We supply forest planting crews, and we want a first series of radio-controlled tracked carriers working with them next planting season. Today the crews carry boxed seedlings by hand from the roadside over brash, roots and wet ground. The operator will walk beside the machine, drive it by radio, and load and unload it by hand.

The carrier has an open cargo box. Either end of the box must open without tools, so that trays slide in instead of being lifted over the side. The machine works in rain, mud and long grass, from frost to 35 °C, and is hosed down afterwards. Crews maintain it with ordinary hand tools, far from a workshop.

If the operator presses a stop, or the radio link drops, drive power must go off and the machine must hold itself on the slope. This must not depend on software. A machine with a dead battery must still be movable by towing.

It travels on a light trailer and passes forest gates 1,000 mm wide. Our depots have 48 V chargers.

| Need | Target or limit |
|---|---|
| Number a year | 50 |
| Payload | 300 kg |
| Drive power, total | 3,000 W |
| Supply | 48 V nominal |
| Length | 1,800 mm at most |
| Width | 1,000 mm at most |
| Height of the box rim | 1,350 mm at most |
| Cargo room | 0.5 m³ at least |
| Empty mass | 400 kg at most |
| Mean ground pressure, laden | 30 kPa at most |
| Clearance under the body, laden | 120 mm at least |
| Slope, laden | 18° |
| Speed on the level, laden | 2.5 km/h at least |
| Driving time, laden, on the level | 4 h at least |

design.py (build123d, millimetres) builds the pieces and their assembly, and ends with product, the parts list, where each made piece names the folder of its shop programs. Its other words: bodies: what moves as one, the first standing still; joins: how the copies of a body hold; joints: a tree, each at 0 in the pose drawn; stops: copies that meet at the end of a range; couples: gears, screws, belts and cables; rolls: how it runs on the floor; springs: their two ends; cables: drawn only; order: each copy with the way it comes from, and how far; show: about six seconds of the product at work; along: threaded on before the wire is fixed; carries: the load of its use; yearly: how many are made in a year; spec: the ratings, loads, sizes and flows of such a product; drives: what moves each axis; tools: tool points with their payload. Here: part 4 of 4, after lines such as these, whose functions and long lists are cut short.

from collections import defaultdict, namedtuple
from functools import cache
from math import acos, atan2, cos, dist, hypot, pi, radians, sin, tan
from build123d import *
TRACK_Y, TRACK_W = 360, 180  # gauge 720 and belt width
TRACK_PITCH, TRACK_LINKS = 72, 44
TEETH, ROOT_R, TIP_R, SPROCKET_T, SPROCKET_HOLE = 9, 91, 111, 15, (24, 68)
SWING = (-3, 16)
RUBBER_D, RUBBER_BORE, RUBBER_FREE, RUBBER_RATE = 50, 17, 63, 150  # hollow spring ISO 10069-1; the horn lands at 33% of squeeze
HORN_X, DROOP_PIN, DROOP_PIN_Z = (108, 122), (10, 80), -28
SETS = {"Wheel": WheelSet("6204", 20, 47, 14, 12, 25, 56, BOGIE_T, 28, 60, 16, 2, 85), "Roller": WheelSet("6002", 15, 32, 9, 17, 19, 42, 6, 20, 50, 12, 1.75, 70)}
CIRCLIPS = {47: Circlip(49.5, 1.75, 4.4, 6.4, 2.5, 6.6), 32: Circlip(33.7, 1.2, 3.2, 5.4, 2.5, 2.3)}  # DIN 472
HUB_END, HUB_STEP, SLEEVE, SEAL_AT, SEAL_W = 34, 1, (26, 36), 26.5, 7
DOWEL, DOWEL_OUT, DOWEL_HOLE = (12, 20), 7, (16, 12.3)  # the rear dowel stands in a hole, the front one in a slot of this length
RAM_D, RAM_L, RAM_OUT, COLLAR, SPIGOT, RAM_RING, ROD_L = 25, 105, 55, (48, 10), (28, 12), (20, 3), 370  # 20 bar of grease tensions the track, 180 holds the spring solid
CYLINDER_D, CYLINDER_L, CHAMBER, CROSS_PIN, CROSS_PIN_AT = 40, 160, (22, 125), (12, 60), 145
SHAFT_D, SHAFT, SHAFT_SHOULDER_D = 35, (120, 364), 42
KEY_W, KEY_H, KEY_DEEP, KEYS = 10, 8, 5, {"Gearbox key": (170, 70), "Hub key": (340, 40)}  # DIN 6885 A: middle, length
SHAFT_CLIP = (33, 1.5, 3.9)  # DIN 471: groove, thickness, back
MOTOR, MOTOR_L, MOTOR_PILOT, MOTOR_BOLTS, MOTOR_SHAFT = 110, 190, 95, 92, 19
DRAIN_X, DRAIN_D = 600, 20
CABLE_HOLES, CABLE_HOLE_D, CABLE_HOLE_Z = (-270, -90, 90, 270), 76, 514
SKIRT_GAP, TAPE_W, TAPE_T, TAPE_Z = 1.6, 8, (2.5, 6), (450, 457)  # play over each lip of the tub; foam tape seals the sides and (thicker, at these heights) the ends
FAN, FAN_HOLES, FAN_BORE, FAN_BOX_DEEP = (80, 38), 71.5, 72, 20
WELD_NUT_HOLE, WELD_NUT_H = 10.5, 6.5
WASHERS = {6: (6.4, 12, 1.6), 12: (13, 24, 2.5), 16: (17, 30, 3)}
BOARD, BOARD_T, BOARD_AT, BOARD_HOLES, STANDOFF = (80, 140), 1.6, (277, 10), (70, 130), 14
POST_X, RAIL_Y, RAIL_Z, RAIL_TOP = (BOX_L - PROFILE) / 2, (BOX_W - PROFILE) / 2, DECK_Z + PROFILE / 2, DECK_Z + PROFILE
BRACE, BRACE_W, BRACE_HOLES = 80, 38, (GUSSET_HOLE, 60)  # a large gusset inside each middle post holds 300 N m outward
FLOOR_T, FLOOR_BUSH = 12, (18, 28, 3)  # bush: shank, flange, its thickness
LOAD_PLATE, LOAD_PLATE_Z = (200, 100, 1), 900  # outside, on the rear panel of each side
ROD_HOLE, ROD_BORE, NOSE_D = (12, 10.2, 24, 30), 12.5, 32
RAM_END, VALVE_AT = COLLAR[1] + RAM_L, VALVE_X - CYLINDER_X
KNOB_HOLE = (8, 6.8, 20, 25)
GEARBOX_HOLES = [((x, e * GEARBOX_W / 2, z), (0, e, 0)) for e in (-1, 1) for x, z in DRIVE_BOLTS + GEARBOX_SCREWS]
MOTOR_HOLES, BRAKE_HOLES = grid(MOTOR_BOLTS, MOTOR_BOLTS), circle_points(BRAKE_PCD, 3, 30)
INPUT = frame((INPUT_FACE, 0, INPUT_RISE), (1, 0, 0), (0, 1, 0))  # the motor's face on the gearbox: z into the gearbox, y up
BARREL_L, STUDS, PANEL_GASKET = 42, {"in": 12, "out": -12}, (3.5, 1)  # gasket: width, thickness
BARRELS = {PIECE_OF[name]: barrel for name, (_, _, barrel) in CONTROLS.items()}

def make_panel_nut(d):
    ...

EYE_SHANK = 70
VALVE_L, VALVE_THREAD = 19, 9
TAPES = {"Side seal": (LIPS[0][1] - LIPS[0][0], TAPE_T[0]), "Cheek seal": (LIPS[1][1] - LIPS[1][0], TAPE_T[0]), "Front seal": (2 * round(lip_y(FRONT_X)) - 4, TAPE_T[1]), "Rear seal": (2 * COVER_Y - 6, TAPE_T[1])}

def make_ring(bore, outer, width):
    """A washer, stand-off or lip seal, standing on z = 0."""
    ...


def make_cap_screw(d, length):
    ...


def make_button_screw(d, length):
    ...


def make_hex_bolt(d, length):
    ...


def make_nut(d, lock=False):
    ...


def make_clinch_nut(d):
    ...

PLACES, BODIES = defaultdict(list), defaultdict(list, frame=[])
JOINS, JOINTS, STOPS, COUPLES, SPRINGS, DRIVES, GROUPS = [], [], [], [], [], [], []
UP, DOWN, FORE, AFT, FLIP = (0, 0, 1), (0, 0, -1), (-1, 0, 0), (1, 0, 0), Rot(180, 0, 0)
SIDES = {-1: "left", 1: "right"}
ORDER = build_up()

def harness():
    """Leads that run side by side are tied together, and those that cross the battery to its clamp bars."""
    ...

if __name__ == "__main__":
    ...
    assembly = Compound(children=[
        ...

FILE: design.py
        *[at * make_ring(*WASHERS[16]) for at in PLACES["Washer M16"]],  # Washer M16
        *[at * make_nut(16, lock=True) for at in PLACES["Lock nut M16"]],  # Lock nut M16
        *[at * make_nut(6) for at in PLACES["Nut M6"]],  # Nut M6
        *[at * make_cap_screw(8, 16) for at in PLACES["Cap screw M8x16"]],  # Cap screw M8x16
        *[at * make_cap_screw(10, 25) for at in PLACES["Cap screw M10x25"]],  # Cap screw M10x25
        *[at * make_cap_screw(6, 12) for at in PLACES["Cap screw M6x12"]],  # Cap screw M6x12
        *[at * make_hex_bolt(12, 20) for at in PLACES["Hex bolt M12x20"]],  # Hex bolt M12x20
        *[at * make_cap_screw(8, 25) for at in PLACES["Cap screw M8x25"]],  # Cap screw M8x25
        *[at * make_cap_screw(5, 50) for at in PLACES["Cap screw M5x50"]],  # Cap screw M5x50
        *[at * make_cap_screw(10, 35) for at in PLACES["Cap screw M10x35"]],  # Cap screw M10x35
        *[at * make_cap_screw(8, 30) for at in PLACES["Cap screw M8x30"]],  # Cap screw M8x30
        *[at * make_cap_screw(12, 30) for at in PLACES["Cap screw M12x30"]],  # Cap screw M12x30
        *[at * make_button_screw(6, 8) for at in PLACES["Button screw M6x8"]],  # Button screw M6x8
        *[at * make_cap_screw(4, 10) for at in PLACES["Cap screw M4x10"]],  # Cap screw M4x10
        *[at * make_cap_screw(4, 45) for at in PLACES["Cap screw M4x45"]],  # Cap screw M4x45
        *[at * make_cap_screw(3, 8) for at in PLACES["Cap screw M3x8"]],  # Cap screw M3x8
        *[at * make_cap_screw(8, 200) for at in PLACES["Cap screw M8x200"]],  # Cap screw M8x200
        *[at * make_cap_screw(6, 10) for at in PLACES["Cap screw M6x10"]],  # Cap screw M6x10
        *[at * make_clinch_nut(4) for at in PLACES["Clinch nut M4"]],  # Clinch nut M4
        *[at * make_button_screw(4, 6) for at in PLACES["Button screw M4x6"]],  # Button screw M4x6
        *[at * make_button_screw(6, 10) for at in PLACES["Button screw M6x10"]],  # Button screw M6x10
        *[at * make_ring(*WASHERS[6]) for at in PLACES["Washer M6"]],  # Washer M6
        *[at * make_panel_nut(22) for at in PLACES["Panel nut M22"]],  # Panel nut M22
        *[at * make_panel_nut(52) for at in PLACES["Panel nut M52"]],  # Panel nut M52
        *[at * make_button_screw(8, 25) for at in PLACES["Button screw M8x25"]],  # Button screw M8x25
        *[at * make_button_screw(8, 16) for at in PLACES["Button screw M8x16"]],  # Button screw M8x16
        *[at * make_button_screw(8, 70) for at in PLACES["Button screw M8x70"]],  # Button screw M8x70
        *[at * make_button_screw(8, 12) for at in PLACES["Button screw M8x12"]],  # Button screw M8x12
        *[at * make_button_screw(6, 20) for at in PLACES["Button screw M6x20"]],  # Button screw M6x20
        *[at * make_button_screw(6, 25) for at in PLACES["Button screw M6x25"]],  # Button screw M6x25
        *[at * make_button_screw(6, 12) for at in PLACES["Button screw M6x12"]],  # Button screw M6x12
        *[at * make_nut(6, lock=True) for at in PLACES["Lock nut M6"]],  # Lock nut M6
    ])


def made(name, material, finish, **more):
    return {name: {"folder": name.lower().replace(" ", "_").replace("-", "_"), "material": material, "finish": finish, **more}}


def thread(male, d, pitch, start, end):
    return {"male": male, "d": d, "pitch": pitch, "from": list(start), "to": list(end)}


def bought(name, finish, material, grams, *threads):
    return {"bought": name, "finish": finish, "material": material, "grams": grams} | ({"threads": list(threads)} if threads else {})


# The cut edges of the tub and the cover are dressed by hand with their seams, and sawn profile is deburred, before the coat
STEEL, SHEET, ALLOY, SHEET_ALLOY = "mild steel S235", "steel DC01", "aluminium 6061-T6", "aluminium 5052-H32"
GREEN, BLACK, ZINC = "#75935c paint", "#1b1c1e paint", "zinc steel"
MADE = [
    (STEEL, BLACK, ["Belly", "Left tub side", "Right tub side", "Front plate", "Rear plate", "Rear baffle", "Doubler", "Drive plate", "Cross member", "Belly rib", "Tow eye", "Battery tray", "Clamp bar", "Deck bearer", "Track beam", "Hanger", "Outrigger", "Outrigger flange", "Roller saddle",
                    "Left guard bracket", "Right guard bracket", "Rubber seat", "Bogie boss", "Wheel hub", "Roller hub", "Beam cap", "Slider", "Slider cap", "Slider plug", "Idler eye"]),
    ("structural steel S355", BLACK, ["Bogie arm"]),
    (SHEET_ALLOY, GREEN, ["Guard", "Deck", "Left skin", "Right skin", "Cheek", "Fan box", "Hatch", "Console"]),
    (SHEET_ALLOY, BLACK, ["Vent plate"]),
    (STEEL, ZINC, ["Keeper", "Spring seat", "Clamp spacer", "Panel clip", "Left corner clip", "Right corner clip"]),
    (STEEL, "blackened steel", ["Grass ring", "End washer"]),
    ("steel C45", ZINC, ["Bogie pin", "Ram", "Grease cylinder"]),
    ("steel C45", BLACK, ["Sprocket hub"]),
    ("wear steel 450 HB", BLACK, ["Sprocket"]),
    ("alloy steel 42CrMo4", "blackened steel", ["Wheel axle", "Roller axle", "Drive shaft"]),
    ("stainless steel 303", "stainless steel", ["Wheel sleeve", "Roller sleeve"]),
    ("phosphor bronze", "bronze", ["Bogie bush"]),
    ("spring steel", BLACK, ["Recoil spring", "Follow-up spring"]),
    ("aluminium A356", "#34332f paint", ["Wheel"]),
    (ALLOY, "#34332f paint", ["Roller", "Bearing housing"]),
    (ALLOY, "aluminium", ["Heat plate", "Tie bar", "Knob", "Floor bush"]),
    ("aluminium 6063-T6", "aluminium", ["Long rail", "Cross rail", "Bearer rail", "Post"]),
    ("plywood", "mahogany", ["Left panel", "Right panel", "Headboard", "Tailboard"]),
    ("plywood", "maple", ["Floor", "Floor lid"]),
    ("foam", "black rubber", ["Hatch gasket", "Console gasket", "Battery pad", "Vent filter"]),
    ("felt", "#202020 fabric", ["Slide wiper"]),
    ("acetal (POM)", "black plastic", ["Cable comb"]),
    ("FR4", "green", ["Control board"]),  # with a conformal coat
]
TAPPED = {"Knob": {"threads": [thread(False, 8, 1.25, (0, 0, 0), (0, 0, KNOB_HOLE[2]))]},
          "Grease cylinder": {"threads": [thread(False, 8, 1, (CYLINDER_D / 2, 0, VALVE_AT), (CHAMBER[0] / 2, 0, VALVE_AT))]}}
GEARBOX = "right-angle hypoid gearbox 40:1, 350 N m, hollow shaft 35"
BLDC = "brushless motor 48 V 1500 W, 3000 rpm, 4.8 N m, with Hall sensors and a thermistor"
BRAKE = "spring-applied brake 8 N m, 24 V 25 W, with hand release and its switch"
BOUGHT = {
    "Track": bought(f"rubber track {TRACK_W} x {TRACK_PITCH} x {TRACK_LINKS}, steel cords and bars", "#2b2926 rubber", "rubber", 24000),
    "Gearbox case": bought(GEARBOX, "#9aa3ab paint", "aluminium A380", 5200, *[thread(False, 10, 1.5, p, Vector(p) - Vector(way) * 20) for p, way in GEARBOX_HOLES], *[thread(False, 8, 1.25, (INPUT * Pos(x, y, 0)).position, (INPUT * Pos(x, y, 14)).position) for x, y in MOTOR_HOLES]),
    "Gearbox output": bought(GEARBOX, "steel", "steel C45", 2300),
    "Gearbox input": bought(GEARBOX, "steel", "steel C45", 480),
    "Motor stator": bought(BLDC, "black paint", "aluminium 6063-T6", 4300, *[thread(False, 5, 0.8, (x, y, -MOTOR_L), (x, y, 12 - MOTOR_L)) for x, y in BRAKE_HOLES]),
    "Motor rotor": bought(BLDC, "steel", "steel C45", 2200),
    "Brake body": bought(BRAKE, ZINC, STEEL, 1500),
    "Brake disc": bought(BRAKE, "dark grey paint", STEEL, 150),
    "Inner ring 6207": bought("ball bearing 6207-2RS C3, 35 x 72 x 17", "steel", "bearing steel 100Cr6", 90),
    "Outer ring 6207": bought("ball bearing 6207-2RS C3, 35 x 72 x 17", "steel", "bearing steel 100Cr6", 200),
    "Drive seal": bought("double-lip shaft seal 50 x 72 x 8", "black rubber", "rubber NBR", 25),
    **{f"{kind} seal": bought(f"double-lip shaft seal {k.sleeve_d} x {k.outer} x {SEAL_W}", "black rubber", "rubber NBR", k.outer // 4) for kind, k in SETS.items()},
    **{f"{kind} circlip": bought(f"circlip DIN 472 {k.outer} x {CIRCLIPS[k.outer].thickness}", "blackened steel", "spring steel", CIRCLIPS[k.outer].grams) | {"flexible": True} for kind, k in SETS.items()},
    **{f"{ring} ring {k.bearing}": bought(f"ball bearing {k.bearing}-2RS C3, {k.bore} x {k.outer} x {k.width}", "steel", "bearing steel 100Cr6", g)
       for k, grams in zip(SETS.values(), ((32, 74), (9, 21))) for ring, g in zip(("Inner", "Outer"), grams)},
    "Shaft circlip": bought(f"circlip DIN 471 {SHAFT_D} x {SHAFT_CLIP[1]}", "blackened steel", "spring steel", 4) | {"flexible": True},
    **{name: bought(f"parallel key DIN 6885 A {KEY_W} x {KEY_H} x {length}", "steel", "steel C45", round(0.6 * length)) for name, (_, length) in KEYS.items()},
    "Rubber spring": bought(f"elastomer spring ISO 10069-1 {RUBBER_D} x {RUBBER_BORE} x {RUBBER_FREE}, 70 Shore A, {RUBBER_RATE} N/mm, {RUBBER_FREE} mm free", "black rubber", "rubber CR", 150),
    "Grease nipple": bought("grease nipple DIN 71412 M6", ZINC, STEEL, 3, thread(True, 6, 1, (0, 0, 0), (0, 0, -5.5))),
    "Grease valve": bought("track adjuster grease valve M8 x 1, with funnel nipple", ZINC, STEEL, 10, thread(True, 8, 1, (0, 0, VALVE_THREAD - VALVE_L), (0, 0, -VALVE_L))),
    "Ram seal": {"bought": f"ORING {RAM_RING[0]}x{RAM_RING[1]}"},
    "Dowel": {"bought": f"ISO2338 {DOWEL[0]}x{DOWEL[1]}"},
    **{name: bought(f"slotted spring pin ISO 8752 {d} x {length}, zinc flake", ZINC, "spring steel", grams) for name, (d, length), grams in (("Cross pin", CROSS_PIN, 34), ("Droop pin", DROOP_PIN, 30))},
    "Battery": bought("LiFePO4 battery 51.2 V 80 Ah, 150 A, with thermistors, a protection board that bars charging below 0 C, and a charging port fused at 30 A", "#2c4a78 paint", SHEET, 35000),
    "Motor controller": bought("brushless motor controller 48 V (72 V at most), 35 A, 70 A peak, CAN, IP65", "aluminium", ALLOY, 1000),
    "Main fuse": bought("fuse 150 A 80 V in covered holder", "black plastic", "PBT-GF30 V0", 110),
    "Control fuse": bought("fuse 5 A 80 V in covered holder", "black plastic", "PBT-GF30 V0", 25),
    "Contactor": bought("sealed contactor 200 A, coil 24 V 6 W, with mirror contact", "black plastic", "PBT-GF30 V0", 400),
    "Precharge resistor": bought("aluminium-housed resistor 68 ohm 50 W", "#b8963c paint", ALLOY, 30),
    "Minus bar": bought("bus bar 250 A, four M8 studs", "black plastic", "PBT-GF30 V0", 170),
    "Converter": bought("DC converter 36 to 72 V in, 24 V 8 A out, IP67", "aluminium", ALLOY, 280),
    "Receiver": bought("radio receiver 868 MHz, 24 V 1 W, serial output, two stop contacts that open without signal", "dark grey plastic", "ABS", 120),
    "Safety relay": bought("safety relay 24 V 2 W, two channels, monitored reset, contacts 6 A 60 V", "#d9b310 plastic", "PA6-GF30", 150),
    "Brake chopper": bought("brake chopper 59 V 25 A, potted", "aluminium", ALLOY, 150),
    "Braking resistor": bought("aluminium-housed braking resistor 4.7 ohm 300 W with thermal switch", "aluminium", ALLOY, 550),
    "Tilt sensor": bought("two-axis tilt sensor, CAN, 24 V 1 W, IP67", "black plastic", "PBT-GF30 V0", 70),
    "Fan": bought(f"fan {FAN[0]} x {FAN[1]}, 24 V 12 W, IP68, with finger guard", "black plastic", "PBT-GF30 V0", 190),
    **{name: bought(what, finish, "PA6-GF30", grams, thread(True, BARRELS[name], 1, (0, 0, 0), (0, 0, -BARREL_L))) for name, what, finish, grams in [
        ("Stop button", "emergency stop switch 22 mm, mushroom 40, two normally closed contacts, 24 V 6 A", "#b3201c plastic", 60), ("Reset button", "push button switch 22 mm, 24 V 2 A", "blue plastic", 30),
        ("Isolator", "battery isolator switch 60 V 200 A", "#b3201c plastic", 220), ("Battery gauge", "battery gauge 52 mm, CAN, 24 V 0.5 W", "black plastic", 80),
        ("Charging socket", "charging socket 2 pole 60 V 30 A, with cap", "black plastic", 35), ("Antenna", "through-panel antenna 868 MHz", "black plastic", 60),
        ("Release handle", "turn-to-lock T-handle with its Bowden cable", "black plastic", 130)]},
    **{f"Panel nut M{d}": bought(f"panel nut M{d} x 1", "black plastic", "PA6-GF30", d // 5, thread(False, d, 1, (0, 0, 0), (0, 0, 6))) for d in (22, 52)},
    **{f"Panel gasket {d}": bought(f"flat gasket EPDM {d} x {d + 2 * PANEL_GASKET[0]:g} x {PANEL_GASKET[1]}", "black rubber", "rubber EPDM", round(d / 65, 1)) for d in (22, 52)},
    "Grommet": bought(f"open grommet for a {CABLE_HOLE_D} hole", "black rubber", "rubber EPDM", 14),
    "Drain plug": bought(f"slit drain valve for a {DRAIN_D} hole", "black rubber", "rubber EPDM", 2),
    "Gusset": bought("die-cast corner bracket 35 x 35 x 28, slot 8", "#9a9da0 paint", "aluminium A380", 28),
    "Post brace": bought(f"die-cast corner bracket {BRACE} x {BRACE} x {BRACE_W}, slot 8", "#9a9da0 paint", "aluminium A380", 130),
    **{name: bought(f"self-adhesive EPDM foam tape {TAPE_W} x {t}, {length:.0f} long", "black rubber", "foam", max(round(length * t / 1000), 1)) for name, (length, t) in TAPES.items()},
    "Slot nut": bought("slot nut M8, slot 8, with spring ball", ZINC, STEEL, 14, thread(False, 8, 1.25, (0, 0, 0), (0, 0, -6))),
    "Lashing eye": bought(f"eye bolt M8 x {EYE_SHANK} with collar", ZINC, STEEL, 75, thread(True, 8, 1.25, (0, 0, 0), (0, 0, -EYE_SHANK))),
    "Weld nut M8": bought("weld nut DIN 929 M8", "steel", STEEL, 6, thread(False, 8, 1.25, (0, 0, -1.2), (0, 0, WELD_NUT_H))),
    "Tension rod": {"bought": f"ROD M{ROD_HOLE[0]}x{ROD_L}"},
    "Knob stud": {"bought": "ROD M8x30"},
    "Load plate": bought("self-adhesive aluminium plate {} x {} x {}, printed: 300 kg at most, spread over the whole floor; nothing above the lower end board".format(*LOAD_PLATE), "#d9b310 paint", SHEET_ALLOY, 54),
    "Stand-off": {"bought": f"STANDOFF M3x{STANDOFF}"},
}
STANDARDS = {"Cap screw": "ISO4762", "Button screw": "ISO7380", "Hex bolt": "ISO4017", "Lock nut": "ISO7040", "Nut": "ISO4032", "Washer": "ISO7089", "Clinch nut": "CLINCH"}
FASTENERS = {name: {"bought": f"{STANDARDS[kind]} {size}"} for name in PLACES for kind, _, size in [name.rpartition(" ")] if kind in STANDARDS}
RUN = 2 * TEETH * TRACK_PITCH  # two turns of the sprockets


def over_root(k):
    return {"move": {"roll": RUN * (k + 1) / 6} | {f"{side} suspension {n}": SWING[1] / 2 * (n == k) for side in SIDES.values() for n in range(1, 5)}, "seconds": 0.6, "steady": True}


product = {
    "name": "Radio-controlled tracked seedling carrier",
    "yearly": 50,
    "pieces": {k: v for material, finish, names in MADE for name in names for k, v in made(name, material, finish, **TAPPED.get(name, {})).items()} | BOUGHT | FASTENERS,
    "bodies": BODIES,
    "joins": JOINS,
    "joints": JOINTS,
    "stops": STOPS,
    "couples": COUPLES,
    "springs": SPRINGS,
    # it rolls on its tracks, which the raised sprockets drive at a pitch radius of 103
    "rolls": {"along": FORE, "wheels": [["left drive", "Sprocket-1"], ["right drive", "Sprocket-2"]]},
    "drives": DRIVES,
    "tools": [{"on": "Floor-1", "at": [0, 0, RAIL_TOP + FLOOR_T], "payload_kg": 300}],
    "carries": [{"on": ["Floor-1", "Floor lid-1"], "newtons": 3000}],
    # Supply rails
    #   51.2 V, 150 A (both drives at their peak take 140): battery > main fuse > isolator > contactor, 25 mm2 > both motor controllers, 16 mm2; back by the minus bar
    #   51.2 V, 5 A: isolator > control fuse > converter, and > safety relay > the 68 ohm resistor that precharges the controllers; 1 mm2
    #   59 V, 25 A: what a full or cold battery refuses downhill goes from the controllers' side of the contactor through the chopper into both braking resistors; 4 mm2
    #   24 V, 8 A: converter > control board J1, fused at 5 A > safety relay, receiver, gauge, tilt sensor and fans
    #   24 V, 2.4 A, coil rail: through the safety relay (J8). The stop button, a lost radio link or an overheated braking resistor opens it, which drops contactor and precharge and applies both brakes without software;
    #     it closes again only on the reset button, and only if the contactor's mirror contact shows that it has opened
    #   5 V, 0.1 A: the board's step-down > processor and CAN transceiver
    # Loads and inputs
    #   each motor, 35 A and 70 A peak: its controller, 3 x 6 mm2 (orange); its Hall sensors and thermistor: the same controller, 7 cores (grey), which lowers the current from 120 C
    #   each controller: CAN from J2 or J3 (violet); battery gauge and tilt sensor: 24 V and CAN from J5 and J10; receiver: 24 V and serial line on J4, antenna by coaxial lead
    #   the receiver is sold paired with the operator's transmitter (two joysticks and a stop button), which is carried on a belt and has no place on the machine
    #   the tilt sensor halves speed and braking ramp from 12 degrees, and allows only the way back from 20
    #   contactor coil, 0.25 A: Q1 on J6; left and right brake, 1 A each, with their release switches, which bar driving: Q2 on J7 and Q3 on J9; fans, 0.5 A each: J12 and J13
    #   each braking resistor's thermal switch, normally closed, 2 x 0.5 mm2 (yellow): in series with one channel of the stop button, at the safety relay
    #   stop button, reset button, the receiver's stop contacts and the mirror contact: the safety relay; charging socket: the battery's own port
    "cables": harness(),
    "order": ORDER,
    "show": [*map(over_root, range(6)), {"move": {"roll": 0}, "seconds": 2.4}],
    "spec": {"size": [1620, 910, 1185], "grams": 300000, "volts": 48, "watts": 3000},
}
